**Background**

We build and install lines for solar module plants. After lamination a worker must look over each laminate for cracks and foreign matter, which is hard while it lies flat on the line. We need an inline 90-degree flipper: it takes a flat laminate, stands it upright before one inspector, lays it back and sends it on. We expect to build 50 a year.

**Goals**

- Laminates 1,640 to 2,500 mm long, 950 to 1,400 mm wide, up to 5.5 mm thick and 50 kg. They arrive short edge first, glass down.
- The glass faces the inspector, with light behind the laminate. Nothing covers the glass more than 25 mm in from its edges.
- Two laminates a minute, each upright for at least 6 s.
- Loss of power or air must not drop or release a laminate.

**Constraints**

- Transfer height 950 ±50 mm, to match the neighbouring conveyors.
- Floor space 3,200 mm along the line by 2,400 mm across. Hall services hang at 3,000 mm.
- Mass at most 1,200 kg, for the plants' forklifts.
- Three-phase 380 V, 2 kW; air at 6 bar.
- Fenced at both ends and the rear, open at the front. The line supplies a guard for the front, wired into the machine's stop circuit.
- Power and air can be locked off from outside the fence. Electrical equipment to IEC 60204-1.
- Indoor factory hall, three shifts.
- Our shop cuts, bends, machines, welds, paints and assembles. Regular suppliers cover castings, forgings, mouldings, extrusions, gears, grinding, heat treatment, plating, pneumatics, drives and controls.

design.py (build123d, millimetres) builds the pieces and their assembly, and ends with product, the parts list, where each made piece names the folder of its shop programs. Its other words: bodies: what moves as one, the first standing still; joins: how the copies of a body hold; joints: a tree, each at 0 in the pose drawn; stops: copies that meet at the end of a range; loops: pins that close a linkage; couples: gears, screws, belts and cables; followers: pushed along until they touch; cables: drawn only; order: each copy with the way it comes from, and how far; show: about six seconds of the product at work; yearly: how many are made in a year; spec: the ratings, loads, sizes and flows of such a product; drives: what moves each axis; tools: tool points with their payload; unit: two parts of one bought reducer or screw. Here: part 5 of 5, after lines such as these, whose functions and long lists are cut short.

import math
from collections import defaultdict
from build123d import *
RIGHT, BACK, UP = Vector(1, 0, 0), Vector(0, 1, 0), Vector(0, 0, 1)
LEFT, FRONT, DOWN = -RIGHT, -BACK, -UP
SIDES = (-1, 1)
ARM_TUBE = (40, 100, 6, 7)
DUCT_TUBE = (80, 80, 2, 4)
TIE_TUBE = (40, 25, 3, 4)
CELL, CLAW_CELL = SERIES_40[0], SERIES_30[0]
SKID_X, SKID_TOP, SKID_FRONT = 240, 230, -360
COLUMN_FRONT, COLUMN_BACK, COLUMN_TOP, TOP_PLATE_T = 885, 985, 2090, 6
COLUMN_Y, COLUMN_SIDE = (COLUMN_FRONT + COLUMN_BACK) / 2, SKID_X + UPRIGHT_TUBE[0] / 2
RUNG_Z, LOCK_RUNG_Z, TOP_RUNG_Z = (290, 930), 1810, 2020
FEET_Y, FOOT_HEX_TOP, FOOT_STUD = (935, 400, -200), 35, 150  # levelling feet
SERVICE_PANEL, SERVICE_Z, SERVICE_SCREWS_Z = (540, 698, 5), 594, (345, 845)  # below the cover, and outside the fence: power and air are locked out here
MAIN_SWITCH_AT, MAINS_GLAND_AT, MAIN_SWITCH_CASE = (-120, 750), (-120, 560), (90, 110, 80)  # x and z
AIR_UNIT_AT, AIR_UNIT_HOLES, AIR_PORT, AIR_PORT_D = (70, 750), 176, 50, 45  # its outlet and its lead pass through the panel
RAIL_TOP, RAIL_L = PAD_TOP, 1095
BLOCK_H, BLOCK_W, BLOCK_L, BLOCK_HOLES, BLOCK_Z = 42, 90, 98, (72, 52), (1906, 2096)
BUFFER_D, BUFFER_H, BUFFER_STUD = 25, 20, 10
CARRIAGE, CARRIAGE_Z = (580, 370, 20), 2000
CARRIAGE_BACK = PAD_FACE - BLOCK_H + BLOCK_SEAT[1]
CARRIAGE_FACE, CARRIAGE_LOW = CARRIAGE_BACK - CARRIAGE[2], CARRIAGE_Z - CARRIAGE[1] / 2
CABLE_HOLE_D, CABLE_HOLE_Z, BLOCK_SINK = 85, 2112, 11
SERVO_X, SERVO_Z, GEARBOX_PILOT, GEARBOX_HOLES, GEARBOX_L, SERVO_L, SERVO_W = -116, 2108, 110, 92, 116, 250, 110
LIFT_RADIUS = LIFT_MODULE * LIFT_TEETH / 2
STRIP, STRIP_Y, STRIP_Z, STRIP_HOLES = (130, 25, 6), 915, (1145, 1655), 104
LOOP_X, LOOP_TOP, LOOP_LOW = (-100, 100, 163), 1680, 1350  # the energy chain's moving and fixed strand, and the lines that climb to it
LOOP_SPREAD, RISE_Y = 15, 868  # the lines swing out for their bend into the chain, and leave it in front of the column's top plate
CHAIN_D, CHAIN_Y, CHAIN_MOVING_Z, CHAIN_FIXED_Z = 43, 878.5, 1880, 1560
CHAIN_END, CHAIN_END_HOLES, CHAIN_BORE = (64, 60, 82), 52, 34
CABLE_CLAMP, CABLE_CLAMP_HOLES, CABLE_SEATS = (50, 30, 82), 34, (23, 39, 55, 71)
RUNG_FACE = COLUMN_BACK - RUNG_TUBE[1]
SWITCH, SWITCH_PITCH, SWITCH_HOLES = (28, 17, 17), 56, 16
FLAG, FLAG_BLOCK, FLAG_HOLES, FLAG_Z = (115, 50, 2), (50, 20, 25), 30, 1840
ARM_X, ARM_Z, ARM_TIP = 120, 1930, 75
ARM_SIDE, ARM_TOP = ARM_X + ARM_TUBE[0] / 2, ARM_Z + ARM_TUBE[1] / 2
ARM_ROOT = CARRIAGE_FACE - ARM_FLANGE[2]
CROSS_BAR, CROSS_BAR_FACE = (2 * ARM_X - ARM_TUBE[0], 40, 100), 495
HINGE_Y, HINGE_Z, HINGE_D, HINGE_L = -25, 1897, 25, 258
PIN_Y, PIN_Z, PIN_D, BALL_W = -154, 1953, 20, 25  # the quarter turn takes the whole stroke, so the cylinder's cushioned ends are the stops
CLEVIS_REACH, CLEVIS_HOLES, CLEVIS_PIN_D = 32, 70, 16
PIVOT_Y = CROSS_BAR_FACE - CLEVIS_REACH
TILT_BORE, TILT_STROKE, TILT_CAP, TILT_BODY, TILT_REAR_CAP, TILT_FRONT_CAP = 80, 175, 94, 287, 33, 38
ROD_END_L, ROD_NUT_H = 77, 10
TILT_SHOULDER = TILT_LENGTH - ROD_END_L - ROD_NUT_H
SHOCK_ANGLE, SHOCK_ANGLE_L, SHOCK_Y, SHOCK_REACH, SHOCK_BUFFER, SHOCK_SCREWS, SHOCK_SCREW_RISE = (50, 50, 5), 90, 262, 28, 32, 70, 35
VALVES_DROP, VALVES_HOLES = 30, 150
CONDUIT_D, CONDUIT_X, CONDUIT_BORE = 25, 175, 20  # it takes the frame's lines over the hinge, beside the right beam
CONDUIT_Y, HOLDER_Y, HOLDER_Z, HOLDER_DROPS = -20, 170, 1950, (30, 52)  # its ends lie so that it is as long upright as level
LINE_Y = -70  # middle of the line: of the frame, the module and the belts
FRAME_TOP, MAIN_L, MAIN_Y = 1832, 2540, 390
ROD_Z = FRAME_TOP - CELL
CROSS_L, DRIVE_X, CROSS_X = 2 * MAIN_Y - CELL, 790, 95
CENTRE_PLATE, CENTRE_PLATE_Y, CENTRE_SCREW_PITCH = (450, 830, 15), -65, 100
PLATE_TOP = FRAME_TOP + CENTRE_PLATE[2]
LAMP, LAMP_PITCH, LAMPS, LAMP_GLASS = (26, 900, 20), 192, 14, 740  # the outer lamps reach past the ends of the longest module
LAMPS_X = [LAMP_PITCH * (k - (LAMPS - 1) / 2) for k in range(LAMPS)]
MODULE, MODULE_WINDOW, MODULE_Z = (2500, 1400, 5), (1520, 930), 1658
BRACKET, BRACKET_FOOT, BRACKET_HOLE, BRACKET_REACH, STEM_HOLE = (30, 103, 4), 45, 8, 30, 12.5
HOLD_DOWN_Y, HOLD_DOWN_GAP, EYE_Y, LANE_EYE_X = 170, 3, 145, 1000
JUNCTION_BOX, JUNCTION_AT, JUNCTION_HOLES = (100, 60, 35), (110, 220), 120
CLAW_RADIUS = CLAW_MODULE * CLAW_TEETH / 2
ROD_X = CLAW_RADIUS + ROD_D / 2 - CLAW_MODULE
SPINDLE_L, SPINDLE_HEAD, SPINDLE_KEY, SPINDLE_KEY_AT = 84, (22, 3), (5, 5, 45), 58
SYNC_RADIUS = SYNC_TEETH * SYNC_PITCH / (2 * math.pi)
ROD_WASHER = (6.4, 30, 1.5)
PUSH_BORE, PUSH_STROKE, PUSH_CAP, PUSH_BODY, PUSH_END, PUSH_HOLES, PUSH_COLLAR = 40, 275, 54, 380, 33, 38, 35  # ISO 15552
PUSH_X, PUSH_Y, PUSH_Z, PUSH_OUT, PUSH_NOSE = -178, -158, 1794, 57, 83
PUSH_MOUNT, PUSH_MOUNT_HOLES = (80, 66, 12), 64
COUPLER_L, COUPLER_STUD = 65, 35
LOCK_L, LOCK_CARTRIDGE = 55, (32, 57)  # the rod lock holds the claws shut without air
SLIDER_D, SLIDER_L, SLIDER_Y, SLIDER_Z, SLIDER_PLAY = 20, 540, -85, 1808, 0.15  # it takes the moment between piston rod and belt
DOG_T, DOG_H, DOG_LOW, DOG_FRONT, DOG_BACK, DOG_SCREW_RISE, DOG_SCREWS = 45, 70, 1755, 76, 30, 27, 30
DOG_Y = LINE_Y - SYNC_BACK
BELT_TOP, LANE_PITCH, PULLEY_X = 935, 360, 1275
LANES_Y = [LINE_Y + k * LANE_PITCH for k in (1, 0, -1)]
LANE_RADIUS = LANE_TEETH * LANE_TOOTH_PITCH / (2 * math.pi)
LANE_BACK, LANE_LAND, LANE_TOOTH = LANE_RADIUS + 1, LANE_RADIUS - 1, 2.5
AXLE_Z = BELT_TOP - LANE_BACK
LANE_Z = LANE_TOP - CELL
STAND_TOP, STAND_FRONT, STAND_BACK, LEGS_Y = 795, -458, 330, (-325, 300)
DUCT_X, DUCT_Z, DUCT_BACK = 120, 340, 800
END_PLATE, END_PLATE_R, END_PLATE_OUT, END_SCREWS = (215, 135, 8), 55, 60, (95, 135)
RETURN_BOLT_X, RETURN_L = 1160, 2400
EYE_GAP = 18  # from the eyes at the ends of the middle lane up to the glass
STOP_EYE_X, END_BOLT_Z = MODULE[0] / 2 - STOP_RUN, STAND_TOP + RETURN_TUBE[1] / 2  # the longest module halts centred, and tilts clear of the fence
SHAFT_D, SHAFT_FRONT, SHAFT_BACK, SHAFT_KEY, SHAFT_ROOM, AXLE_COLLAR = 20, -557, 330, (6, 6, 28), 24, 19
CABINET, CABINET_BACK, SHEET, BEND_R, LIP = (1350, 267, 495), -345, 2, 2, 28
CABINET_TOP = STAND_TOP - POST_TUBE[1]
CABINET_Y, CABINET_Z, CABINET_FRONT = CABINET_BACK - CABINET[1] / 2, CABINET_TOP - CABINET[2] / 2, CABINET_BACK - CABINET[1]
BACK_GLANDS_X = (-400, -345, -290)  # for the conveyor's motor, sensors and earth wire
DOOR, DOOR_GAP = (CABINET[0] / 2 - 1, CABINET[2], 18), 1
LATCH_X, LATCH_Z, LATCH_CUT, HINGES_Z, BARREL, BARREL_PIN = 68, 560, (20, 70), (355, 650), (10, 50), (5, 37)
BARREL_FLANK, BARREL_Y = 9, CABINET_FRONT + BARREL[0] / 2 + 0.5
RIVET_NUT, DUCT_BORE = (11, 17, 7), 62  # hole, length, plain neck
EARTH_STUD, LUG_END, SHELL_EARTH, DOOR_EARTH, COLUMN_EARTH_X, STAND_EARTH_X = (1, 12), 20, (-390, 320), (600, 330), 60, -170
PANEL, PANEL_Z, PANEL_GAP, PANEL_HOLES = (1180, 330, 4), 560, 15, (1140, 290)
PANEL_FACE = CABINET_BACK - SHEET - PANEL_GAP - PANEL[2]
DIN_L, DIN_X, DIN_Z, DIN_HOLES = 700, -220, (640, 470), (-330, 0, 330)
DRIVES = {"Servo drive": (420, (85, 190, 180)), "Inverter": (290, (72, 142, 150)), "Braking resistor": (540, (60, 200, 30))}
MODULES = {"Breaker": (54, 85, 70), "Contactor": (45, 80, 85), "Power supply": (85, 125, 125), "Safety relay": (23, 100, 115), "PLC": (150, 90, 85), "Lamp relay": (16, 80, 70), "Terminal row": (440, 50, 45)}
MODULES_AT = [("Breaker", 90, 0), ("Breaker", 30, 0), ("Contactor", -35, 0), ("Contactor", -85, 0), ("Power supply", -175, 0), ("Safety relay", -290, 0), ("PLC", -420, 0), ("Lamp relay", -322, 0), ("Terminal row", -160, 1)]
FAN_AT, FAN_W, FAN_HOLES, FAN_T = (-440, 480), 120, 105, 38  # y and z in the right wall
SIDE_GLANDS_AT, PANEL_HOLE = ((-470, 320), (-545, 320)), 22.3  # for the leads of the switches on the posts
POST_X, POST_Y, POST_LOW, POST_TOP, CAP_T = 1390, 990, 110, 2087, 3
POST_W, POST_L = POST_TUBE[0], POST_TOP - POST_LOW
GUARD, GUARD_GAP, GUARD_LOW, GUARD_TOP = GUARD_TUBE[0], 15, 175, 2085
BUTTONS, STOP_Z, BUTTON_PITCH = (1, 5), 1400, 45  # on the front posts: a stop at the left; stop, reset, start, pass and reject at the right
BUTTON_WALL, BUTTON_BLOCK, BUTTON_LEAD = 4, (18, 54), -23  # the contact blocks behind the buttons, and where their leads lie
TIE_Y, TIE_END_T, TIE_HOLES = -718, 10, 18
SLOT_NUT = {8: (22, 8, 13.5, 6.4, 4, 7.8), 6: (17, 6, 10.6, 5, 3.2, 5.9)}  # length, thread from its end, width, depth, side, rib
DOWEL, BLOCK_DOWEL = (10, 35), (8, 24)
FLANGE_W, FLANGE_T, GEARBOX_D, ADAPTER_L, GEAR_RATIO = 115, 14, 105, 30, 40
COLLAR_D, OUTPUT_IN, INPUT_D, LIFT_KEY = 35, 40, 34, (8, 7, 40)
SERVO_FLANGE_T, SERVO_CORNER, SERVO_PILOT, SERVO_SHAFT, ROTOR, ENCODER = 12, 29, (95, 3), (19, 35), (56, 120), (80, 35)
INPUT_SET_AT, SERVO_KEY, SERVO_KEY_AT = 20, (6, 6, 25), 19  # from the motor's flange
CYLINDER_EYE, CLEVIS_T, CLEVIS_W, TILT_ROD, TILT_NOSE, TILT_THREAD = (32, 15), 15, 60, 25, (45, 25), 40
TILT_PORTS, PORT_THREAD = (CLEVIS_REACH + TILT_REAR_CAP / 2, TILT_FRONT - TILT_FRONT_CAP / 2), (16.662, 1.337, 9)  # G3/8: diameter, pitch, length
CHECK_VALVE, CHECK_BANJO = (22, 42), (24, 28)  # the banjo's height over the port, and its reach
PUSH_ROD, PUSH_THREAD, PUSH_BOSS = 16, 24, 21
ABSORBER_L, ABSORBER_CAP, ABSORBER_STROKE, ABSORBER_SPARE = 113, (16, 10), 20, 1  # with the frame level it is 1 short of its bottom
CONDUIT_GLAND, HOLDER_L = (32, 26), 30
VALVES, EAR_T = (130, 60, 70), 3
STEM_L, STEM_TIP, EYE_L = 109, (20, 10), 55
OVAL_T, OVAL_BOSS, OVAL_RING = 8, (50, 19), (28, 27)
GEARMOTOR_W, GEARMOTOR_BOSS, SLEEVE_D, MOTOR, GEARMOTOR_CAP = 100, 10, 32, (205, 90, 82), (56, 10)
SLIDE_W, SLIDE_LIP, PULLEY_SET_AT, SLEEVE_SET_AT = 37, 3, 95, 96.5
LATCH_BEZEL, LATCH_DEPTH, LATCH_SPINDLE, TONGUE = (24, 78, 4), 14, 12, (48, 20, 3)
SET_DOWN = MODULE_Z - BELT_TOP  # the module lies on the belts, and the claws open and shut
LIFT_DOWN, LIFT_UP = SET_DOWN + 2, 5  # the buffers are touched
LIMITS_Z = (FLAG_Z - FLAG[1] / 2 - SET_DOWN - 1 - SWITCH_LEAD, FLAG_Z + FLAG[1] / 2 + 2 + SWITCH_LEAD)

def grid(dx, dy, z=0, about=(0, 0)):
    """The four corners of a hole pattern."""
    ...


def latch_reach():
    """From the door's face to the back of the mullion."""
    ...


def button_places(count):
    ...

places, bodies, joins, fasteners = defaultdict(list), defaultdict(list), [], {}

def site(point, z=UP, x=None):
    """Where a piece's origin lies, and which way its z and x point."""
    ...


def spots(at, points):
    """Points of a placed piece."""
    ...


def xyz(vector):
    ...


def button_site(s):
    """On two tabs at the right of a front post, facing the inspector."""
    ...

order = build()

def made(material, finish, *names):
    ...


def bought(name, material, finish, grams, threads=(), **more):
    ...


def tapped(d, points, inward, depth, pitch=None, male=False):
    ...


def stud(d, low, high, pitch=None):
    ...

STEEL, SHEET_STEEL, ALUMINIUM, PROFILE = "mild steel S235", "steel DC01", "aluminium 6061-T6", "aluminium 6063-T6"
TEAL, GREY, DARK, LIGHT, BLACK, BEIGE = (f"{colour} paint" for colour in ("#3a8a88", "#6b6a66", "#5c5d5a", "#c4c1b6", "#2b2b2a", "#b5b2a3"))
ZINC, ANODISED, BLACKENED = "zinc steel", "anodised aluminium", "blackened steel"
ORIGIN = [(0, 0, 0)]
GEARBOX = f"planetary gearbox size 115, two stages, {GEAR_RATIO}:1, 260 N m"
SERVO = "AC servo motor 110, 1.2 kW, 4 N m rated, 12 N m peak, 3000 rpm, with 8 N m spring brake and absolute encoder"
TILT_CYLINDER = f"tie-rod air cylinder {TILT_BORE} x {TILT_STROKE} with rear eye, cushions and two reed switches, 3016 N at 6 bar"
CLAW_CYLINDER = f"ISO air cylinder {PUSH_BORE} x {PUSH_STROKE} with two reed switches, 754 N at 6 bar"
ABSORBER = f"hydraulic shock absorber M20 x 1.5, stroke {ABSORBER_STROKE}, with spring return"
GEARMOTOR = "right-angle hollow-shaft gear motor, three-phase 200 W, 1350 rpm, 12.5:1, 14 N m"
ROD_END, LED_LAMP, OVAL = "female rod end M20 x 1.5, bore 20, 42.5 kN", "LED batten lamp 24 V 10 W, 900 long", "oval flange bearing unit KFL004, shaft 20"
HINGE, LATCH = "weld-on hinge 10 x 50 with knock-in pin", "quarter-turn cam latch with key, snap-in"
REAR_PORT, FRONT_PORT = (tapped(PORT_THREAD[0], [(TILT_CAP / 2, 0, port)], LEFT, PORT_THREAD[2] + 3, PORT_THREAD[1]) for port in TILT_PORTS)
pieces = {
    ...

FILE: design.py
    "Centre plate": {"folder": "centre_plate", "material": STEEL, "finish": "#9b9ca0 paint", "threads": tapped(CONDUIT_D, [(CONDUIT_X, CONDUIT_Y - CENTRE_PLATE_Y, 0)], UP, CENTRE_PLATE[2], 1.5)},
    **made(STEEL, DARK, "Arm flange", "Arm beam", "Right arm beam", "Arm gusset", "Arm cross bar", "Arm tip", "Hinge lug"),
    **made(STEEL, ZINC, "Striker", "Buffer block", "Stem bracket", "Foot plate", "Foot angle", "Guard clip", "Mullion"),
    **made(STEEL, LIGHT, "Return rail", "Fence post", "Guard tab", "Rear top rail", "Rear bottom rail", "Rear outer stile", "Rear inner stile", "Saddle", "Rear brace"),
    **made(STEEL, BLACK, "Guard rail", "Guard top rail", "Guard bottom rail", "Upper stile", "Lower stile", "Upper middle bar", "Lower middle bar", "Tie", "Tie end"),
    **made(SHEET_STEEL, BEIGE, "Cabinet shell", "Louvred side", "Switch side", "Left door", "Right door"),
    **made(SHEET_STEEL, ZINC, "Flag", "Mounting panel"),
    **made("alloy steel 42CrMo4", BLACKENED, "Lift rack", "Lift pinion"),
    **made("steel C45", BLACKENED, "Claw pinion", "Hinge shaft", "Hinge spacer", "Crank pin", "Crank spacer", "Spindle", "Spindle spacer", "Idler axle"),
    **made("steel C45", "ground steel", "Rack rod", "Drive shaft"),
    **made(PROFILE, ANODISED, "Main rail", "Cross member", "Claw rail", "Lane beam"),
    **made(ALUMINIUM, ANODISED, "Drive plate", "Spindle housing", "Bush plate", "Claw plate", "Cylinder mount", "Belt clamp", "Switch strip", "Flag block"),
    "Belt dog": {"folder": "belt_dog", "material": ALUMINIUM, "finish": ANODISED, "threads": tapped(12, [(-DOG_T / 2, PUSH_Y - DOG_Y, PUSH_Z - DOG_LOW)], RIGHT, DOG_T, 1.25)},
    "Front rod block": {"folder": "rod_block", "material": ALUMINIUM, "finish": GREY},
    "Rear rod block": {"folder": "rod_block", "material": ALUMINIUM, "finish": "#2f6b32 paint"},
    **made("acetal (POM)", "#3a3a38 plastic", "Rod guide", "Slider guide", "Jaw"),

    **fasteners,
    # Sealed and greased for life; clearance C3, because their rings are pressed
    **{f"Bearing {size} {ring} ring": bought(f"ball bearing {size}-2RS C3", "bearing steel", "ground steel", grams) for size, ring, grams in ((6002, "inner", 10), (6002, "outer", 20), (6005, "inner", 28), (6005, "outer", 52), (6302, "inner", 27), (6302, "outer", 55))},
    **{f"Slot nut {slot} M{d}": bought(f"T-slot nut for profile, slot {slot}, M{d}", "mild steel", ZINC, grams, tapped(d, [(0, 0, 0.15 * slot)], DOWN, 0.15 * slot + SLOT_NUT[slot][3])) for slot, d, grams in ((8, 8, 13), (8, 6, 14), (6, 6, 6))},
    **{name: bought("parallel key DIN 6885 A {} x {} x {}".format(*key), "steel C45", "steel", grams) for name, key, grams in (("Lift key", LIFT_KEY, 17), ("Servo key", SERVO_KEY, 7), ("Spindle key", SPINDLE_KEY, 9), ("Shaft key", SHAFT_KEY, 8))},
    "Dowel": {"bought": "ISO2338 {}x{}".format(*DOWEL)},
    "Block dowel": {"bought": "ISO2338 {}x{}".format(*BLOCK_DOWEL)},
    "Rivet nut": bought("flush rivet nut M8, for an 11 mm hole", "mild steel", ZINC, 6, tapped(8, [(0, 0, -RIVET_NUT[2])], DOWN, RIVET_NUT[1] - RIVET_NUT[2])),
    "Weld nut": bought("weld nut DIN 929 M6", "mild steel", LIGHT, 2, tapped(6, ORIGIN, UP, 5)),
    "Earth stud": bought("weld stud ISO 13918 M6 x 12", "mild steel", "steel", 3, stud(6, *EARTH_STUD)),
    "Ring terminal": bought("ring terminal M6 for 2.5 mm2", "copper", "tin", 2),
    "Cable clamp": bought("stacked strain-relief clamp for four cables of 6 to 11 mm", "PA6", "black plastic", 120),
    **{f"{end} chain end": bought(f"{end.lower()} end bracket with strain relief for a closed round energy chain of {CHAIN_D} mm", "PA6", "black plastic", 190) for end in ("Fixed", "Moving")},
    "Conduit holder": bought(f"end holder with strain relief for a {CONDUIT_D} mm flexible conduit", "PA6", "black plastic", 50),
    "Conduit gland": bought(f"gland M25 x 1.5 for a {CONDUIT_D} mm flexible conduit", "PA6", "black plastic", 15, stud(CONDUIT_D, -CENTRE_PLATE[2], 0, 1.5)),
    "Duct bush": bought("cable bush for the end of an 80 x 80 x 2 tube", "polyethylene", "black plastic", 30),
    "Duct grommet": bought("open rubber grommet for a 70 mm hole", "rubber", "black rubber", 9),
    "Circlip": bought("shaft circlip DIN 471 25 x 1.2", "spring steel", BLACKENED, 2),
    "Spindle circlip": bought("shaft circlip DIN 471 15 x 1", "spring steel", BLACKENED, 1),
    "Shoulder screw": bought("shoulder screw ISO 7379 16 x 60, M12", "alloy steel", BLACKENED, 145, stud(12, -CLEVIS_W - 18, -CLEVIS_W)),
    "Standoff": bought("hexagon standoff M6 x 15", "mild steel", ZINC, 7, tapped(6, ORIGIN, UP, PANEL_GAP)),
    "Levelling foot": bought("levelling foot M16 x 150, base 80, 1500 kg", "mild steel", ZINC, 620, stud(16, FOOT_HEX_TOP, FOOT_HEX_TOP + FOOT_STUD)),
    "Buffer": bought("polyurethane buffer 25 x 20 with M6 stud", "rubber", "#b8962e rubber", 18, stud(6, -BUFFER_STUD, 0)),
    "Lift buffer": bought("polyurethane buffer 40 x 32 with M8 stud", "rubber", "black rubber", 55, stud(8, -BUFFER_STUD, 0)),
    "Tube plug": bought("tube end plug for 40 x 40 x 4", "polyethylene", "#c4c1b6 plastic", 9),
    "Upper mesh": bought("welded wire mesh 40 x 40 x 3.5, cut to 918 x 890", "mild steel", BLACK, 3000),
    "Lower mesh": bought("welded wire mesh 40 x 40 x 3.5, cut to 918 x 665", "mild steel", BLACK, 2250),
    "Rear mesh": bought("welded wire mesh 40 x 40 x 3.5, cut to 1000 x 1860", "mild steel", LIGHT, 6900),

    "Guide rail": bought(f"profile rail size 30, {RAIL_L} long", "bearing steel", "#5f9a55 paint", 4900),  # the raceways are bare
    "Guide block": bought("flanged carriage block for profile rail size 30, 38.7 kN", "bearing steel", "ground steel", 1090, tapped(10, grid(*BLOCK_HOLES[::-1], BLOCK_H), DOWN, 16)),
    "Gearbox": bought(GEARBOX, "steel", "#a9a9a6 paint", 6500, tapped(8, grid(GEARBOX_HOLES, GEARBOX_HOLES, -GEARBOX_L), UP, ADAPTER_L)),
    "Gearbox output": bought(GEARBOX, "alloy steel", "ground steel", 570),
    "Gearbox input": bought(GEARBOX, "alloy steel", "ground steel", 310, tapped(6, [(0, INPUT_D / 2, INPUT_SET_AT - GEARBOX_L)], FRONT, (INPUT_D - SERVO_SHAFT[0]) / 2)),
    "Servo motor": bought(SERVO, "aluminium", "#8d8c87 paint", 6400),
    "Encoder socket": bought(SERVO, "PA6", "#2f6b32 plastic", 40),
    "Servo shaft": bought(SERVO, "steel C45", "ground steel", 2600),
    "Proximity switch": bought("inductive proximity switch 24 V, 5 mm, PNP", "PBT", "#2f6b32 plastic", 45),
    "Overtravel switch": bought("inductive proximity switch 24 V, 5 mm, PNP, normally closed", "PBT", "#2f6b32 plastic", 45),
    "Air unit": bought("air service unit G3/8, 6 bar: lockable shut-off, filter regulator with gauge, 24 V safety dump valve with soft start and pressure switch", "aluminium", "#a9a9a6 paint", 1250),
    "Valve terminal": bought("valve terminal 24 V: 5/3 valve with exhausted centre for the tilt, 5/2 bistable valve with regulator and flow controls for the claws, 3/2 valve for their lock", "aluminium", "#a9a9a6 paint", 950),
    "Shock absorber": bought(ABSORBER, "steel", BLACKENED, 185, stud(20, ABSORBER_CAP[1] + 2 * ABSORBER_SPARE, ABSORBER_L, 1.5)),
    "Absorber rod": bought(ABSORBER, "steel", "chrome", 30),
    "Check valve": bought("pilot-operated check valve with flow control, G3/8 banjo, for an 8 mm hose", "brass", "nickel", 110, stud(PORT_THREAD[0], -PORT_THREAD[2], 0, PORT_THREAD[1])),
    "Clevis": bought("rear clevis bracket for an 80 mm cylinder", "cast iron", "black paint", 1100, tapped(10, grid(CLEVIS_HOLES, CLEVIS_HOLES, -CLEVIS_REACH), UP, CLEVIS_T)),
    "Tilt cylinder rear cap": bought(TILT_CYLINDER, "aluminium", "#17476b paint", 800, REAR_PORT),
    "Tilt cylinder barrel": bought(TILT_CYLINDER, "aluminium", ANODISED, 460),
    "Tilt cylinder tie rods": bought(TILT_CYLINDER, "steel", ZINC, 550),
    "Tilt cylinder front cap": bought(TILT_CYLINDER, "aluminium", "#17476b paint", 900, FRONT_PORT),
    "Tilt cylinder rod": bought(TILT_CYLINDER, "steel C45", "chrome", 1550, stud(20, TILT_SHOULDER, TILT_SHOULDER + TILT_THREAD, 1.5)),
    "Rod end": bought(ROD_END, "steel", ZINC, 286, tapped(20, [(0, 0, -ROD_END_L)], UP, 33, 1.5)),
    "Rod end ball": bought(ROD_END, "bearing steel", "chrome", 94),

    "Claw cylinder": bought(CLAW_CYLINDER, "aluminium", ANODISED, 1150, tapped(6, grid(PUSH_HOLES, PUSH_HOLES), DOWN, 16) + tapped(6, grid(PUSH_HOLES, PUSH_HOLES, -PUSH_BODY), UP, 16)),
    "Claw piston": bought(CLAW_CYLINDER, "steel C45", "chrome", 640, stud(12, PUSH_NOSE, PUSH_NOSE + PUSH_THREAD, 1.25)),
    "Floating coupler": bought("floating rod coupler M12 x 1.25", "steel", ZINC, 220, tapped(12, ORIGIN, UP, PUSH_THREAD - 3, 1.25) + stud(12, COUPLER_L, COUPLER_L + COUPLER_STUD, 1.25)),
    "Rod lock": bought("spring-applied rod lock for an ISO 40 cylinder, holds 1400 N, released by air", "aluminium", ANODISED, 520),
    "Slider": bought(f"hardened and ground linear shaft {SLIDER_D} h6 x {SLIDER_L}", "bearing steel", "ground steel", 1330),
    "Rod bush": bought("flanged plain linear bush 16 x 28 x 37 with polymer liner", "aluminium", ANODISED, 55),
    "Rod washer": bought("large washer {} x {} x {}".format(*ROD_WASHER), "mild steel", ZINC, 8),
    "Sync pulley": bought("timing pulley HTD 5M, 34 teeth, for a 15 mm belt, bore 15", "aluminium", ANODISED, 130, tapped(5, [(0, 20, 4)], FRONT, 12.5)),
    "Sync belt": bought("timing belt HTD 5M, 15 wide, 3330 long, polyurethane with steel cords", "rubber", "#dedad0 rubber", 210, flexible=True),
    "Lamp": bought(LED_LAMP, "aluminium", "#5c5d5a paint", 420),
    "Lamp diffuser": bought(LED_LAMP, "PC", "white plastic", 50),
    "Hold-down": bought("threaded stop M12 x 1 with rubber tip", "steel", ZINC, 75, stud(12, 27, STEM_L - 12, 1)),
    "Photo sensor": bought("photoelectric sensor M12 x 1, 24 V, PNP", "brass", "nickel", 30, stud(12, 0, EYE_L - 10, 1)),
    "Dummy module": bought("set-up dummy of a 2500 x 1400 solar laminate", "aluminium", "#8f8f8a paint", 28000, prop=True),
    "Junction box": bought("junction box 24 V with sockets for lamps and sensors", "PA6", "#5c5d5a plastic", 220),

    "Drive pulley": bought("timing pulley T10, 36 teeth, 36 wide, with two flanges, bore 20", "aluminium", ANODISED, 890, tapped(5, [Vector(SHAFT_D / 2, 0).rotate(Axis.Z, PULLEY_SET_AT)], RIGHT.rotate(Axis.Z, PULLEY_SET_AT), LANE_LAND - LANE_TOOTH - SHAFT_D / 2)),
    "Idler pulley": bought("toothed idler pulley T10, 36 teeth, 36 wide, with two flanges, bored for two 6002 bearings", "aluminium", ANODISED, 850),
    "Lane belt": bought("timing belt T10, 30 wide, 5460 long, polyurethane with green fabric, with pin joint", "rubber", "#1c8a1e rubber", 760, flexible=True),
    "Slide strip": bought("snap-in slide strip for slot 8, with rims for a 30 mm belt", "HDPE", "#c4c1b6 plastic", 240),
    "Flange bearing": bought(OVAL, "zinc", "#a9a9a6 paint", 130),
    "Flange bearing ring": bought(OVAL, "bearing steel", "ground steel", 55, tapped(5, [(0, OVAL_RING[0] / 2, OVAL_RING[1] - 4)], FRONT, (OVAL_RING[0] - SHAFT_D) / 2)),
    "Gear motor": bought(GEARMOTOR, "aluminium", "#2f78ad paint", 6400),
    "Gear motor sleeve": bought(GEARMOTOR, "steel C45", "ground steel", 360, tapped(5, [(0, SLEEVE_D / 2, SLEEVE_SET_AT)], FRONT, (SLEEVE_D - SHAFT_D) / 2)),
    "Gear motor cap": bought("shaft cover 56 x 10, push-on", "PA6", "#b5b2a3 plastic", 7),

    "Hinge eye": bought(f"eye of a {HINGE}", "mild steel", BEIGE, 11),
    "Hinge pin": bought(f"pin of a {HINGE}", "mild steel", ZINC, 6),
    "Hinge socket": bought(f"socket of a {HINGE}", "mild steel", BEIGE, 11),
    "Latch housing": bought(LATCH, "PA6", "black plastic", 30),
    "Latch barrel": bought(LATCH, "zinc", "black paint", 20, tapped(6, [(0, 0, 0.2 - TONGUE[2] - latch_reach())], UP, 11.8 + TONGUE[2])),
    "Latch tongue": bought("cam for a quarter-turn latch, 48 long", "mild steel", ZINC, 25),
    "Grommet": bought("blind rubber grommet for a 45 mm hole", "rubber", "black rubber", 8),
    "Cable gland": bought("cable gland M20 x 1.5", "PA6", "grey plastic", 12, stud(20, -15, 0, 1.5)),
    "Stop button": bought("emergency stop button 22 mm, 40 mm head, twist release, with contact block 2 NC", "PA6", "red plastic", 60, stud(22, -13, 0, 1.5)),
    "Push button": bought("push button 22 mm, flush, with contact block 1 NO", "PA6", "#3a3a38 plastic", 35, stud(22, -13, 0, 1.5)),
    "Stop box": bought("button box IP65, one place, with cable seal", "PC", "#c4c1b6 plastic", 70, tapped(22, button_places(BUTTONS[0]), DOWN, BUTTON_WALL, 1.5)),
    "Button box": bought("button box IP65, five places, with cable seal", "PC", "#c4c1b6 plastic", 190, tapped(22, button_places(BUTTONS[1]), DOWN, BUTTON_WALL, 1.5)),
    "Main switch handle": bought("lockable handle of the main switch, 22 mm", "PA6", "red plastic", 45, stud(22, -13, 0, 1.5)),
    "Main switch": bought("main switch, 3 poles, 400 V 20 A, in a closed case IP65 with earth terminal", "PA6", "grey plastic", 340, tapped(22, ORIGIN, UP, 13, 1.5)),
    "Fan": bought("fan 120 x 38, 24 V 6 W", "PBT", "black plastic", 260, tapped(4, grid(FAN_HOLES, FAN_HOLES), UP, FAN_T)),
    "DIN rail": bought(f"DIN rail 35 x 7.5, {DIN_L} long", "mild steel", ZINC, 240),
    "Breaker": bought("circuit breaker, 3 poles, 400 V C10", "PA6", "white plastic", 360),
    "Contactor": bought("contactor 400 V 12 A, coil 24 V", "PA6", "grey plastic", 380),
    "Power supply": bought("DIN rail power supply 380 V to 24 V, 10 A, 240 W", "aluminium", ANODISED, 1100),
    "Safety relay": bought("two-channel safety relay 24 V with monitored reset, three safe contacts and a signal contact", "PA6", "yellow plastic", 190),
    "PLC": bought("PLC 24 V, 24 inputs, 16 transistor outputs, with pulse output", "PC", "#5c5d5a plastic", 620),
    "Lamp relay": bought("interface relay, coil 24 V, contact 10 A", "PA6", "grey plastic", 70),
    "Terminal row": bought("row of terminal blocks with earth terminals and 24 V fuses of 2, 2 and 8 A, 500 V 24 A", "PA6", "grey plastic", 750),
    "Servo drive": bought("servo drive 380 V 1.5 kW, 5.4 A, 14 A peak, with brake output, limit inputs and safe torque off", "aluminium", "#3a3a38 paint", 2700),
    "Inverter": bought("frequency inverter 380 V 0.4 kW, 1.5 A", "PC", "#3a3a38 plastic", 1100),
    "Braking resistor": bought("braking resistor 100 ohm 200 W with thermal switch", "aluminium", ANODISED, 550),
}


def joint(name, kind, on, moves, at, axis, span=None, **more):
    return {"name": name, "type": kind, "on": on, "moves": moves, "at": xyz(Vector(at)), "axis": xyz(axis), **({"range": span} if span else {}), **more}


def stop(name, at, *between):
    return {"joint": name, "at": at, "between": list(between)}


def run(body, *points):
    """Points of a cable on one body, each with the way the cable runs there."""
    return [[body, xyz(Vector(point)), xyz(way.normalized())] for point, way in points]


def cable(d, *runs, finish="black rubber"):
    return {"d": d, "finish": finish, "through": [point for stretch in runs for point in stretch]}


def hose(d, *runs):
    return cable(d, *runs, finish="#3a3a38 plastic")


def terminal(k, way, shift=0):
    """On the top or the bottom of a module on the rails."""
    name, x, row = MODULES_AT[k]
    return Vector(x + shift, PANEL_FACE - 28, DIN_Z[row]) + way * MODULES[name][1] / 2


def drive_terminal(name, way, shift=0):
    x, (_, h, d) = DRIVES[name]
    return Vector(x + shift, PANEL_FACE - 0.7 * d, PANEL_Z) + way * h / 2


def through_duct(start, dx, dz):
    """From the bottom of a unit in the cabinet to the duct's far end."""
    x, z = DUCT_X + dx, DUCT_Z + dz
    return run("base", (start, DOWN), (((start.X + x) / 2, CABINET_BACK - 90, z + 10), LEFT if start.X > x else RIGHT), ((x, CABINET_BACK - 10, z), BACK), ((x, DUCT_BACK, z), BACK))


def through_gland(start, x, shift=0):
    """From the bottom of a unit in the cabinet out at its back."""
    return run("base", (start, DOWN), ((x + shift, CABINET_BACK - 20, DUCT_Z), BACK), ((x + shift, CABINET_BACK + 30, DUCT_Z), BACK))


def cabinet_wires():
    wall, roof, row = CABINET[0] / 2, CABINET_TOP - 18, len(MODULES_AT) - 1

    def over(d, start, end, way=UP, height=roof):
        middle = (start + end) / 2
        return cable(d, run("base", (start, way), ((middle.X, middle.Y, height), LEFT if start.X > end.X else RIGHT), (end, -way)))

    def down(d, start, shift):
        return cable(d, run("base", (start, DOWN), (terminal(row, UP, shift), DOWN)))

    return [
        cable(7, run("base", (terminal(row, UP, 212), UP), ((150, -420, 640), UP), ((126, -405, 722), LEFT), (terminal(0, UP, 12), DOWN))),
        over(5, terminal(0, UP, -12), terminal(1, UP), height=710),
        over(5, terminal(0, DOWN), terminal(2, DOWN, 14), DOWN, 565),
        over(5, terminal(2, UP), terminal(3, UP), height=705),
        cable(5, run("base", (terminal(3, DOWN, 10), DOWN), ((100, -440, 540), RIGHT), ((220, -470, 650), UP), (drive_terminal("Inverter", UP, -15), DOWN))),
        over(5, drive_terminal("Inverter", UP, 15), drive_terminal("Servo drive", UP, -20), height=700),
        over(5, drive_terminal("Servo drive", UP, 20), drive_terminal("Braking resistor", UP), height=710),
        over(4, terminal(1, DOWN), terminal(4, DOWN, 25), DOWN, 545),
        over(4, terminal(4, UP, -25), terminal(5, UP), height=725),
        over(4, terminal(4, UP), terminal(6, UP)),
        over(3, terminal(6, UP, 60), terminal(7, UP), height=708),
        down(4, terminal(7, DOWN), -162),
        down(9, terminal(6, DOWN, 50), -200),
        down(4, terminal(4, DOWN, -25), -40),
        # From the PLC to the servo drive and to the inverter
        cable(5, run("base", (terminal(6, DOWN) + FRONT * 15, DOWN), ((-200, -480, 515), RIGHT), ((200, -545, 440), RIGHT), (drive_terminal("Servo drive", DOWN, -32) + FRONT * 35, UP))),
        cable(5, run("base", (terminal(6, DOWN, -25) + FRONT * 15, DOWN), ((-200, -468, 505), RIGHT), ((180, -500, 450), RIGHT), (drive_terminal("Inverter", DOWN, -24) + FRONT * 20, UP))),
        # From the safety relay: both coils with their feedback, its inputs, the valves' 24 V, torque off, and its state to the PLC
        over(4, terminal(5, DOWN), terminal(3, DOWN, -10), DOWN, 530),
        over(4, terminal(5, DOWN) + FRONT * 10, terminal(2, DOWN, -14) + FRONT * 10, DOWN, 520),
        down(6, terminal(5, DOWN) + FRONT * 22, -138),
        down(4, terminal(5, DOWN) + FRONT * 34, -120),
        cable(5, run("base", (terminal(5, UP) + FRONT * 30, UP), ((-200, -480, 730), RIGHT), ((300, -520, 725), RIGHT), (drive_terminal("Servo drive", UP) + FRONT * 35, DOWN))),
        over(3, terminal(5, UP) + FRONT * 15, terminal(6, UP, 35) + FRONT * 15, height=722),
        # The resistor's thermal switch, in series with the coils
        cable(3, run("base", (terminal(2, DOWN) + FRONT * 20, DOWN), ((120, -450, 505), RIGHT), ((300, -430, 425), RIGHT), ((490, -400, 420), RIGHT), (drive_terminal("Braking resistor", DOWN), UP))),
        cable(3, run("base", ((wall - 20, FAN_AT[0], FAN_AT[1] - FAN_W / 2), DOWN), ((550, -400, 385), LEFT), ((150, -385, 410), LEFT), (terminal(row, DOWN, 210), UP))),
    ]


def service_cables():
    """Power and air come from the plant to the service panel; the mains go on through the duct."""
    row, face = len(MODULES_AT) - 1, COLUMN_BACK + SERVICE_PANEL[2]
    gland, air = Vector(MAINS_GLAND_AT[0], face, MAINS_GLAND_AT[1]), Vector(AIR_UNIT_AT[0], face, AIR_UNIT_AT[1])
    switch = Vector(MAIN_SWITCH_AT[0], COLUMN_BACK - 55, MAIN_SWITCH_AT[1] - MAIN_SWITCH_CASE[1] / 2)
    inlet = air + (-1.5 * AIR_PORT, EAR_T + AIR_PORT / 2, 0)
    return [
        cable(11, run("base", (gland + (0, 65, -400), UP), (gland + (0, 65, -40), UP), (gland + BACK * 26, FRONT), (gland + FRONT * 16, FRONT), (switch + LEFT * 20, UP))),
        cable(11, through_duct(terminal(row, DOWN, 195), 0, -22), run("base", ((DUCT_X - 70, 880, DUCT_Z + 70), UP + LEFT), (switch + RIGHT * 25, UP))),
        hose(12, run("base", (inlet, LEFT), (inlet + (-50, 0, -50), DOWN), (inlet + (-50, 0, -600), DOWN))),
        cable(5, through_duct(terminal(row, DOWN, 88), 0, 22), run("base", ((DUCT_X, 900, DUCT_Z + 150), UP), ((DUCT_X, 940, air.Z - 55), UP), (air + (AIR_PORT, 0, -14), BACK))),
    ]


def button_cables():
    """From contact block to contact block, down the front posts, behind the tie, and in at the cabinet's side."""
    cables, row, wall, low = [], len(MODULES_AT) - 1, CABINET[0] / 2, GUARD_LOW - 12
    for s, count, d, (y, z) in zip(SIDES, BUTTONS, (6, 8), SIDE_GLANDS_AT[::-1]):
        blocks, flank = spots(button_site(s), [(u, v, BUTTON_LEAD) for u, v, _ in button_places(count)]), UP * BUTTON_BLOCK[0] / 2
        cables += [cable(4, run("base", (upper - flank, DOWN), (lower + flank, DOWN))) for upper, lower in zip(blocks, blocks[1:])]
        start, x, behind = blocks[-1] - flank, s * POST_X + POST_W / 2 + d / 2 + 1, TIE_Y + TIE_TUBE[0] / 2 + d / 2 + 1
        post = run("base", (start, DOWN), (start + DOWN * 70, DOWN), ((x, 8 - POST_Y, start.Z - 200), DOWN), ((x, 8 - POST_Y, GUARD_LOW + 80), DOWN), ((x, 110 - POST_Y, low), BACK))
        tie = run("base", ((x - s * 50, behind, low), BACK + s * LEFT * 2), ((s * (POST_X - 220), behind, low + 24), s * LEFT), ((wall + 60 + s * 140, behind, low + 24), s * LEFT))
        side = run("base", ((wall + 110, (behind + y) / 2, z - 50), BACK + UP), ((wall + 30, y, z), LEFT), ((wall - 20, y, z), LEFT))
        cables.append(cable(d, post, tie, side, run("base", ((150, -450 + 10 * s, 300), LEFT), (terminal(row, DOWN, 20 + 10 * s), UP))))
    return cables

def earth_wires():
    row, wall, floor = len(MODULES_AT) - 1, CABINET[0] / 2, CABINET_TOP - CABINET[2] + 40

    def wire(*runs):
        return cable(3.5, *runs, finish="#8fb52a plastic")

    def lug(point, out):
        return Vector(point) + out * (EARTH_STUD[0] + 2.5) + UP * LUG_END, DOWN

    stand = Vector(STAND_EARTH_X, LEGS_Y[0] + POST_W / 2, DUCT_Z + DUCT_TUBE[1] / 2 + POST_W / 2)
    wires = [
        wire(run("base", (terminal(row, DOWN, 165), DOWN), ((200, -372, 388), RIGHT), ((600, -372, 388), RIGHT), lug((wall - SHEET, *SHELL_EARTH), LEFT))),
        wire(through_duct(terminal(row, DOWN, 150), 0, 0), run("base", ((90, 890, DUCT_Z + 15), BACK), lug((COLUMN_EARTH_X, RUNG_FACE, RUNG_Z[0]), FRONT))),
        wire(through_gland(terminal(row, DOWN, -125), BACK_GLANDS_X[2], -3), run("base", ((BACK_GLANDS_X[2] + 10, stand.Y + 30, stand.Z + 20), UP), ((stand.X - 40, stand.Y + 20, stand.Z + 70), RIGHT), lug(stand, BACK))),
        wire(run("base", (terminal(row, UP, -10), UP), (terminal(4, DOWN) + FRONT * 15, UP))),
    ]
    for k, name in enumerate(("Inverter", "Servo drive")):
        end = drive_terminal(name, DOWN, 30) + BACK * 30
        wires.append(wire(run("base", (terminal(row, DOWN, 172 + 14 * k) + BACK * 12, DOWN), ((200, -400 - 10 * k, 400), RIGHT), (end, UP))))
    for s, door in zip(SIDES, ("left door", "right door")):
        slack = run("base", (terminal(row, DOWN, -70 + s * 140), DOWN), ((s * 460, -560, floor), s * RIGHT), ((s * 520, -560, floor + 130), UP))
        wires.append(wire(slack, run(door, lug((s * DOOR_EARTH[0], CABINET_FRONT - DOOR[2] + SHEET, DOOR_EARTH[1]), BACK))))
    return wires


def lift_cables():
    """Up the column, through the energy chain behind the carriage, and out through its hole."""
    radius = (LOOP_X[1] - LOOP_X[0]) / 2

    def chain(outward=0, dy=0):
        y, level = CHAIN_Y + dy, LOOP_LOW + radius
        hang = run("base", ((LOOP_X[1] + outward, y, CHAIN_FIXED_Z), DOWN), ((LOOP_X[1] + outward, y, level), DOWN))
        return hang + run("carriage", ((LOOP_X[0] + radius, y, LOOP_LOW - outward), LEFT), ((LOOP_X[0] - outward, y, level), UP), ((LOOP_X[0] - outward, y, CHAIN_MOVING_Z), UP))

    def loop(seat, i, j):
        """i and j: its corner of the bundle."""
        y, lip, dx = RUNG_FACE - CABLE_SEATS[seat], CHAIN_END[1] / 2, -10 - 12 * i
        mouth = Vector(LOOP_X[1] + 6.5 * i, CHAIN_Y + 6.5 * j, CHAIN_FIXED_Z + lip)
        climb = run("base", ((LOOP_X[2], y, DUCT_Z + 160), UP), ((LOOP_X[2], y, mouth.Z), UP))
        bend = run("base", ((LOOP_X[2] + LOOP_SPREAD, y, LOOP_TOP), UP), ((mouth.X - LOOP_SPREAD, mouth.Y, LOOP_TOP), DOWN), (mouth, DOWN))
        rise = run("carriage", ((LOOP_X[0] - 6.5 * i, CHAIN_Y + 6.5 * j, CHAIN_MOVING_Z + lip), UP), ((dx, RISE_Y + 6.5 * j, CABLE_HOLE_Z - 60), UP), ((dx, CARRIAGE_FACE, CABLE_HOLE_Z + 12 * j), FRONT))
        return climb + bend + chain(6.5 * i, 6.5 * j) + rise

    row, motor_end = len(MODULES_AT) - 1, CARRIAGE_FACE - GEARBOX_L - SERVO_L
    power, encoder = Vector(SERVO_X + 14, motor_end + 50, SERVO_Z + 68), Vector(SERVO_X + 11, motor_end - ENCODER[1] / 2, SERVO_Z + 55)
    valves = Vector(0, ARM_ROOT - 50, ARM_Z - VALVES_DROP + VALVES[1] / 2 - 4)
    air = Vector(AIR_UNIT_AT[0] + AIR_PORT, COLUMN_BACK + SERVICE_PANEL[2], AIR_UNIT_AT[1] + 5)
    cables = [
        cable(CHAIN_D, chain(), finish="black plastic"),
        cable(11, through_duct(drive_terminal("Servo drive", DOWN, 20), 14, -14), loop(0, 1, 1), run("carriage", ((-30, 600, SERVO_Z + 45), FRONT), (power, LEFT))),
        cable(7, through_duct(drive_terminal("Servo drive", DOWN, -10), 14, 14), loop(1, -1, 1), run("carriage", ((-10, 520, SERVO_Z + 35), FRONT), (encoder, LEFT))),
        cable(11, through_duct(terminal(row, DOWN, 180), -14, 14), loop(3, 1, -1), run("carriage", (valves + LEFT * 16, DOWN))),
        hose(10, run("base", (air, FRONT), (air + FRONT * 20, FRONT), ((LOOP_X[2], RUNG_FACE - CABLE_SEATS[2], RUNG_Z[1] - 40), UP)), loop(2, -1, -1)[1:], run("carriage", (valves + RIGHT * 16, DOWN))),
    ]
    for side, heights in ((-1, [z + s * SWITCH_PITCH / 2 for z in STRIP_Z for s in SIDES]), (1, LIMITS_Z)):
        for k, z in enumerate(heights):
            x, y = side * (COLUMN_SIDE + 8 + 4 * k), STRIP_Y - 28
            start = terminal(row, DOWN, 82 - 18 * side + 12 * k)
            up = run("base", ((side * SKID_X, 870, DUCT_Z + 5 * k), side * RIGHT), ((x, y, DUCT_Z + 90), UP), ((x, y, z - 25), UP), ((x, STRIP_Y - SWITCH[1] / 2, z), BACK))
            cables.append(cable(3.5, through_duct(start, side * (19 + 4.5 * (k % 2)), -2 - 4.5 * (k // 2)), up))
    return cables


def under_arm(x, start):
    """From the valves, under the cross bar."""
    return run("carriage", ((start, ARM_ROOT - VALVES[2], ARM_Z - VALVES_DROP), FRONT), ((x, CROSS_BAR_FACE + CROSS_BAR[1], ARM_Z - 64), FRONT), ((x, CROSS_BAR_FACE, ARM_Z - 64), FRONT))


def arm_cables():
    """The check valves sit in the cylinder's ports, so a burst hose can't drop the frame; each is opened by the other's pressure."""
    at = site((0, PIVOT_Y, ARM_Z), TILT_WAY)
    rear, front = spots(at, [(TILT_CAP / 2 + CHECK_BANJO[0], -CHECK_BANJO[1], port) for port in TILT_PORTS])
    cables = [
        hose(8, under_arm(64, 10), run("tilt cylinder", (rear, UP))),
        hose(8, under_arm(86, 22), run("carriage", ((86, 260, ARM_Z - 64), FRONT)), run("tilt cylinder", (front, UP))),
        cable(4, under_arm(-85, -60), run("tilt cylinder", (spots(at, [(-TILT_CAP / 2, -20, TILT_PORTS[0])])[0], RIGHT))),
    ]
    for reach in (CHECK_BANJO[0] - 10, CHECK_BANJO[0] + 10):
        ends = spots(at, [(TILT_CAP / 2 + reach, 0, port - s * (CHECK_VALVE[0] / 2 - 1)) for s, port in zip(SIDES, TILT_PORTS)])
        cables.append(hose(4, run("tilt cylinder", *[(end, TILT_WAY) for end in ends])))
    return cables


def frame_cables():
    """Along the right beam, over the hinge in the conduit, and down through its gland; the conduit bends, and nothing slides."""

    def conduit(dx=0, dz=0):
        x, y, top = CONDUIT_X + dx, CONDUIT_Y - dz, PLATE_TOP + CONDUIT_GLAND[1]
        held = run("carriage", ((x, HOLDER_Y, HOLDER_Z + dz), FRONT), ((x, HOLDER_Y - HOLDER_L, HOLDER_Z + dz), FRONT))
        return held + run("frame", ((x, y, top), DOWN), ((x, y, top - CONDUIT_GLAND[1] / 2), DOWN))

    def over_hinge(k, dx, dz):
        """k counts the lines upward on the beam's side."""
        y, z, under, side = ARM_ROOT - 190 + 14 * k, ARM_Z - 4 + 8 * k, ARM_Z - ARM_TUBE[1] / 2 - 10, ARM_SIDE + 6
        start = run("carriage", ((34 + 8 * k, ARM_ROOT - VALVES[2], ARM_Z - VALVES_DROP - 15), FRONT), ((ARM_X - 25, y + 45, under), RIGHT + FRONT), ((side, y - 5, under), RIGHT + FRONT))
        beam = run("carriage", ((side + 18, y - 70, under + 30), FRONT + UP), ((side, y - 200, z), FRONT), ((side, SHOCK_Y - 8, z), FRONT), ((CONDUIT_X + dx, HOLDER_Y + HOLDER_L / 2, HOLDER_Z + dz), FRONT))
        return start + beam + conduit(dx, dz) + run("frame", ((CONDUIT_X + dx, CONDUIT_Y - dz, FRAME_TOP), DOWN))

    box, belly, lamp_y, lamp_z = Vector(*JUNCTION_AT, FRAME_TOP - 20), PUSH_Z - PUSH_CAP / 2, LINE_Y + MAIN_Y + 10, ROD_Z - CELL - LAMP[2] / 2
    face, flank, lock_x = box + FRONT * JUNCTION_BOX[1] / 2, PUSH_Y + PUSH_CAP / 2, PUSH_X - PUSH_MOUNT[2] - LOCK_L / 2

    def along_cylinder(dx, z):
        return run("frame", ((CONDUIT_X + dx, LINE_Y - 10, z), FRONT), ((CONDUIT_X - 45, flank + 12, z), LEFT), ((PUSH_X + 90, flank + 12, z), LEFT))

    cables = [
        cable(CONDUIT_D, conduit(), finish="black plastic"),
        cable(8, over_hinge(0, 0, -5), run("frame", ((CONDUIT_X - 3, CONDUIT_Y + 45, PUSH_Z), BACK), (face + RIGHT * 30, BACK))),
        hose(6, over_hinge(1, 6, 1.5), run("frame", ((PUSH_X + PUSH_BODY - PUSH_END / 2, LINE_Y, PUSH_Z), FRONT), ((PUSH_X + PUSH_BODY - PUSH_END / 2, flank, PUSH_Z), FRONT))),
        hose(6, over_hinge(2, -6, 1.5), along_cylinder(-6, PUSH_Z - 14), run("frame", ((PUSH_X + 40, flank - 5, belly - 28), LEFT + FRONT), ((PUSH_X + PUSH_END / 2, PUSH_Y, belly), UP))),
        hose(6, over_hinge(3, 0, 6), along_cylinder(0, PUSH_Z - 8), run("frame", ((lock_x + 35, flank + 16, belly - 20), LEFT), ((lock_x, PUSH_Y + LOCK_CARTRIDGE[0] / 2, belly - 20), FRONT))),
        cable(4, run("frame", (face + LEFT * 30, FRONT), ((face.X - 30, LINE_Y + 60, PUSH_Z - 2), FRONT), ((face.X - 30, flank - 1.5, PUSH_Z), FRONT))),
    ]
    for k, s in enumerate(SIDES):
        x, y = -CENTRE_PLATE[0] / 2 - BRACKET_REACH, LINE_Y + s * EYE_Y
        cables.append(cable(4, run("frame", ((x, y, PLATE_TOP - BRACKET[1] - 15 + EYE_L), UP), ((x - 3 + 6 * k, y + 45, PUSH_Z + 33 - 8 * k), BACK), ((x - 3 + 6 * k, 140, PUSH_Z + 33 - 8 * k), BACK), ((-100, box.Y - 12 + 8 * k, box.Z - 5), RIGHT), (box + (-JUNCTION_BOX[0] / 2, -12 + 8 * k, -5), RIGHT))))
    cables.append(cable(6, run("frame", (box + (-15, 0, 20 - JUNCTION_BOX[2]), DOWN), ((LAMPS_X[LAMPS // 2], box.Y, ROD_Z - CELL), DOWN))))
    return cables + [cable(6, run("frame", ((a + LAMP[0] / 2, lamp_y, lamp_z), RIGHT), ((b - LAMP[0] / 2, lamp_y, lamp_z), RIGHT))) for a, b in zip(LAMPS_X, LAMPS_X[1:])]


def conveyor_cables():
    row, (motor_x, eye_x, third_x) = len(MODULES_AT) - 1, BACK_GLANDS_X
    box = Vector(GEARMOTOR_W / 2 + MOTOR[0] / 2 + 35 - PULLEY_X, LANES_Y[-1] - 80, AXLE_Z - 58)
    out = run("base", (drive_terminal("Inverter", DOWN), DOWN), ((150, -520, 300), LEFT), ((motor_x + 80, -480, 320), LEFT), ((motor_x, CABINET_BACK - 25, DUCT_Z), BACK), ((motor_x, CABINET_BACK + 30, DUCT_Z), BACK))
    cables = [cable(8, out, run("base", ((motor_x - 20, -270, 420), UP), ((motor_x - 150, -350, STAND_TOP - 15), LEFT), ((-800, -440, STAND_TOP - 12), LEFT), (box, LEFT)))]
    y = LINE_Y + CELL / 2 + BRACKET_REACH
    ends = [Vector(x, y + END_PLATE[2], BELT_TOP - EYE_GAP - EYE_L) for x in (-RETURN_BOLT_X, STOP_EYE_X)]
    for tail, gland, shift in zip([*ends, Vector(LANE_EYE_X, y, LANE_Z + CELL / 2 - BRACKET[1] + 35 - EYE_L)], (eye_x, eye_x, third_x), (-2.5, 2.5, 2.5)):
        s, x = math.copysign(1, tail.X), gland + shift
        out = through_gland(terminal(row, DOWN, gland + 165 + 4 * shift), gland, shift) + run("base", ((x, -270, 420), UP))
        beside = tail.Y + 16 * (tail in ends)
        along = run("base", ((eye_x + s * 60, beside, STAND_TOP + 8), s * RIGHT), ((tail.X - s * 110, beside, STAND_TOP + 8), s * RIGHT), (tail + (-25 * s, 0, -25), s * RIGHT), (tail, UP))
        cables.append(cable(4, out, along))
    return cables


VIEW_DROP = FLAG_Z - STRIP_Z[1] - SWITCH_PITCH / 2  # the frame tilts at the upper pair of switches
CLAW_CLOSE, MODULE_OUT, DOOR_OPEN = PUSH_STROKE - PUSH_OUT, MODULE[0], 204
TILT_WAY = Vector(0, PIN_Y - PIVOT_Y, PIN_Z - ARM_Z).normalized()
CLAW_RATIO, BELT_TURNS = math.radians(CLAW_RADIUS), math.degrees(1 / LANE_RADIUS)

joints = [
    joint("lift", "slide", "base", "carriage", (0, CARRIAGE_BACK, CARRIAGE_Z), UP, [-LIFT_DOWN, LIFT_UP]),
    joint("lift pinion", "hinge", "carriage", "pinion", (SERVO_X, CARRIAGE_FACE, SERVO_Z), BACK),
    joint("servo rotor", "hinge", "carriage", "rotor", (SERVO_X, CARRIAGE_FACE - GEARBOX_L, SERVO_Z), BACK),
    joint("tilt", "hinge", "carriage", "frame", (0, HINGE_Y, HINGE_Z), LEFT, [0, 90], after={"lift": -VIEW_DROP}),
    joint("cylinder swing", "hinge", "carriage", "tilt cylinder", (0, PIVOT_Y, ARM_Z), LEFT),
    joint("cylinder stroke", "slide", "tilt cylinder", "tilt piston", (0, PIVOT_Y, ARM_Z), TILT_WAY, [-TILT_STROKE, 0]),
    joint("claws", "slide", "frame", "claw piston", (PUSH_X, PUSH_Y, PUSH_Z), LEFT, [-PUSH_OUT, CLAW_CLOSE], after={"lift": -SET_DOWN, "module": MODULE_OUT}),
    *[joint(name, "hinge", "frame", name, (s * DRIVE_X, LINE_Y, ROD_Z), DOWN) for s, name in zip(SIDES, ("left spindle", "right spindle"))],
    *[joint(name, "slide", "frame", name, (DRIVE_X + s * ROD_X, LINE_Y + s * MAIN_Y, ROD_Z), s * FRONT, [round(v * CLAW_RADIUS / SYNC_RADIUS + k * 0.1, 1) for k, v in zip(SIDES, (-PUSH_OUT, CLAW_CLOSE))]) for s, name in zip(SIDES, ("front claws", "rear claws"))],
    joint("conveyor", "hinge", "base", "drive shaft", (-PULLEY_X, LINE_Y, AXLE_Z), BACK),
    *[joint(f"idler {k}", "hinge", "base", f"idler {k}", (PULLEY_X, y, AXLE_Z), BACK) for k, y in enumerate(LANES_Y, 1)],
    joint("module", "slide", "frame", "module", (0, LINE_Y, MODULE_Z), RIGHT, [0, MODULE_OUT], after={"lift": -SET_DOWN}, comes_out=True),
]
for s, side in zip(SIDES, ("left", "right")):
    joints.append(joint(f"{side} door", "hinge", "base", f"{side} door", (s * (CABINET[0] + BARREL[0]) / 2, BARREL_Y, CABINET_Z), s * UP, [0, DOOR_OPEN], after={f"{side} latch": 90}))
    joints.append(joint(f"{side} latch", "hinge", f"{side} door", f"{side} latch", (s * LATCH_X, CABINET_FRONT, LATCH_Z), s * FRONT, [0, 90]))
    joints.append(joint(f"{side} absorber", "slide", "carriage", f"{side} absorber", (s * (ARM_SIDE + SHOCK_REACH), SHOCK_Y, PLATE_TOP), DOWN, [-ABSORBER_SPARE, ABSORBER_STROKE - ABSORBER_SPARE]))

product = {
    "name": "Solar panel 90 degree flipper",
    "yearly": 50,
    "pieces": pieces,
    "bodies": dict(bodies),
    "joins": joins,  # plugs, connectors and caps are pressed in on ribs that are not drawn, and cabinet and doors are painted after welding
    "joints": joints,
    "stops": [
        stop("lift", -LIFT_DOWN, "Carriage plate-1", "Lift buffer-1"),
        stop("lift", LIFT_UP, "Striker-1", "Lift buffer-3"),
        stop("tilt", 0, "Tilt cylinder rod-1", "Tilt cylinder front cap-1"),
        stop("tilt", 90, "Tilt cylinder rod-1", "Tilt cylinder rear cap-1"),
        *[stop(f"{side} absorber", at, f"Absorber rod-{k}", f"Shock absorber-{k}") for k, side in enumerate(("left", "right"), 1) for at in (-ABSORBER_SPARE, ABSORBER_STROKE - ABSORBER_SPARE)],
        stop("claws", -PUSH_OUT, "Claw piston-1", "Claw cylinder-1"),
        stop("claws", CLAW_CLOSE, "Claw piston-1", "Claw cylinder-1"),
    ],
    "loops": [{"between": ["tilt piston", "frame"], "at": [0, PIN_Y, PIN_Z], "axis": xyz(LEFT)}],
    "followers": [{"joint": f"{side} absorber", "between": [f"Absorber rod-{k}", "Centre plate-1"], "toward": 1} for k, side in enumerate(("left", "right"), 1)],
    "couples": [
        {"follows": "lift pinion", "drive": "lift", "ratio": -math.degrees(1 / LIFT_RADIUS), "between": ["Lift pinion-1", "Lift rack-1"]},
        {"follows": "servo rotor", "drive": "lift pinion", "ratio": GEAR_RATIO, "between": ["Gearbox input-1", "Gearbox output-1"], "unit": True},
        {"follows": "left spindle", "drive": "claws", "ratio": math.degrees(1 / SYNC_RADIUS), "between": ["Sync pulley-1", "Belt clamp-1"], "belt": "Sync belt-1"},
        {"follows": "right spindle", "drive": "left spindle", "ratio": 1, "between": ["Sync pulley-2", "Sync pulley-1"], "belt": "Sync belt-1"},
        {"follows": "front claws", "drive": "left spindle", "ratio": CLAW_RATIO, "between": ["Rack rod-1", "Claw pinion-1"]},
        {"follows": "rear claws", "drive": "right spindle", "ratio": CLAW_RATIO, "between": ["Rack rod-4", "Claw pinion-2"]},
        *[{"follows": f"idler {k}", "drive": "conveyor", "between": [f"Idler pulley-{k}", f"Drive pulley-{k}"], "belt": f"Lane belt-{k}"} for k in (1, 2, 3)],
    ],
    # The claws close from 1526 to 917, for modules of 950 to 1400; each halts with its leading edge at the stop eye, so one shorter than 2140 is gripped by six jaws.
    "drives": [
        {"joint": "lift", "by": ["Servo motor-1", "Servo shaft-1"], "rated": 3300, "peak": 5700, "speed": 240, "brake": True},
        {"joint": "tilt", "by": ["Tilt cylinder barrel-1", "Tilt cylinder rod-1"], "rated": 260, "peak": 370, "speed": 40},
        {"joint": "claws", "by": ["Claw cylinder-1", "Claw piston-1"], "rated": 530, "peak": 754, "speed": 200, "brake": True},  # at 6 bar; regulated to 5 bar, each rail squares and grips with 280 N
        {"joint": "conveyor", "by": ["Gear motor-1", "Gear motor sleeve-1"], "rated": 14, "peak": 25, "speed": 600},
    ],
    "tools": [{"on": "Centre plate-1", "at": [0, LINE_Y, MODULE_Z], "payload_kg": 50}],
    # Supply: 3 x 380 V, 5 A, by the main switch on the service panel and the 11 mm cable (5 x 1.5) to the terminal row and two breakers. One feeds
    #   the 24 V, 10 A supply; the other feeds, through two contactors in series, the servo drive (5.4 A, 14 A peak) and the inverter (1.5 A).
    # 24 V: PLC 0.5 A, safety relay 0.2 A, contactor coils 0.4 A, brake 0.8 A, valves 0.4 A, fan 0.25 A, lamps 5.8 A, sensors 0.4 A.
    # Lift: motor and brake on the servo drive by the 11 mm cable (4 x 1.5 + 2 x 0.75), encoder by the 7 mm cable. The two overtravel switches
    #   reach its limit inputs by the terminal row and the PLC's cable. Its resistor's thermal switch lies in series with the contactors' coils.
    # Conveyor: motor on the inverter by the 8 mm cable (4 x 1); run, direction and creep speed come from the PLC by a 5 mm cable.
    # Earth: from the mains cable to the terminal row, which bonds rails and panel; from there a wire each to the servo drive, the inverter,
    #   the 24 V supply, and studs on the cabinet, both doors, the column and the stand. Each motor has an earth core from its drive.
    # Air: 6 bar by the 12 mm hose to the air unit, the 10 mm hose to the valves, 8 mm to the tilt's check valves, 6 mm to the claw cylinder and its lock.
    # PLC outputs: servo drive and inverter; valves, and the lamps through their relay, by an 11 mm cable (3 x 1 + 16 x 0.34) to the valve terminal
    #   and an 8 mm cable (3 x 0.75 + 8 x 0.34) on to the junction box; the lamps take the thick cores, behind the 8 A fuse.
    # PLC inputs: the safety relay's state; by the terminal row start, pass and reject, four proximity switches, the reed switches and the pressure switch.
    # The PLC lifts only when the eyes at the lane's ends agree with the module's length, and tilts only at the upper pair of switches, with the rod lock shut.
    # Stop buttons: two channels through both, by the terminal row to the safety relay, which only the reset button arms again. It drops both contactors,
    #   the servo's torque and brake output, and the 24 V of the valves and the dump valve; brake, rod lock and check valves then shut by their springs.
    # The front is open; the line's own guard goes in series with the stop buttons
    "cables": cabinet_wires() + service_cables() + button_cables() + earth_wires() + lift_cables() + arm_cables() + frame_cables() + conveyor_cables(),
    "order": order,
    "show": [
        {"move": {"lift": -VIEW_DROP}, "seconds": 0.8},
        {"move": {"tilt": 90}, "seconds": 2},
        {"light": True, "seconds": 1},
        {"move": {"tilt": 0}, "seconds": 1.5},
        {"move": {"lift": -SET_DOWN}, "seconds": 1.5},
        {"move": {"claws": -PUSH_OUT}, "seconds": 0.5},
        {"move": {"conveyor": round(MODULE_OUT * BELT_TURNS), "module": MODULE_OUT}, "seconds": 2, "steady": True},
        {"move": {"claws": CLAW_CLOSE}, "seconds": 1},
    ],
    "spec": {"size": [2900, 2100, 2150], "grams": 1080000, "volts": 380, "watts": 2000},
}
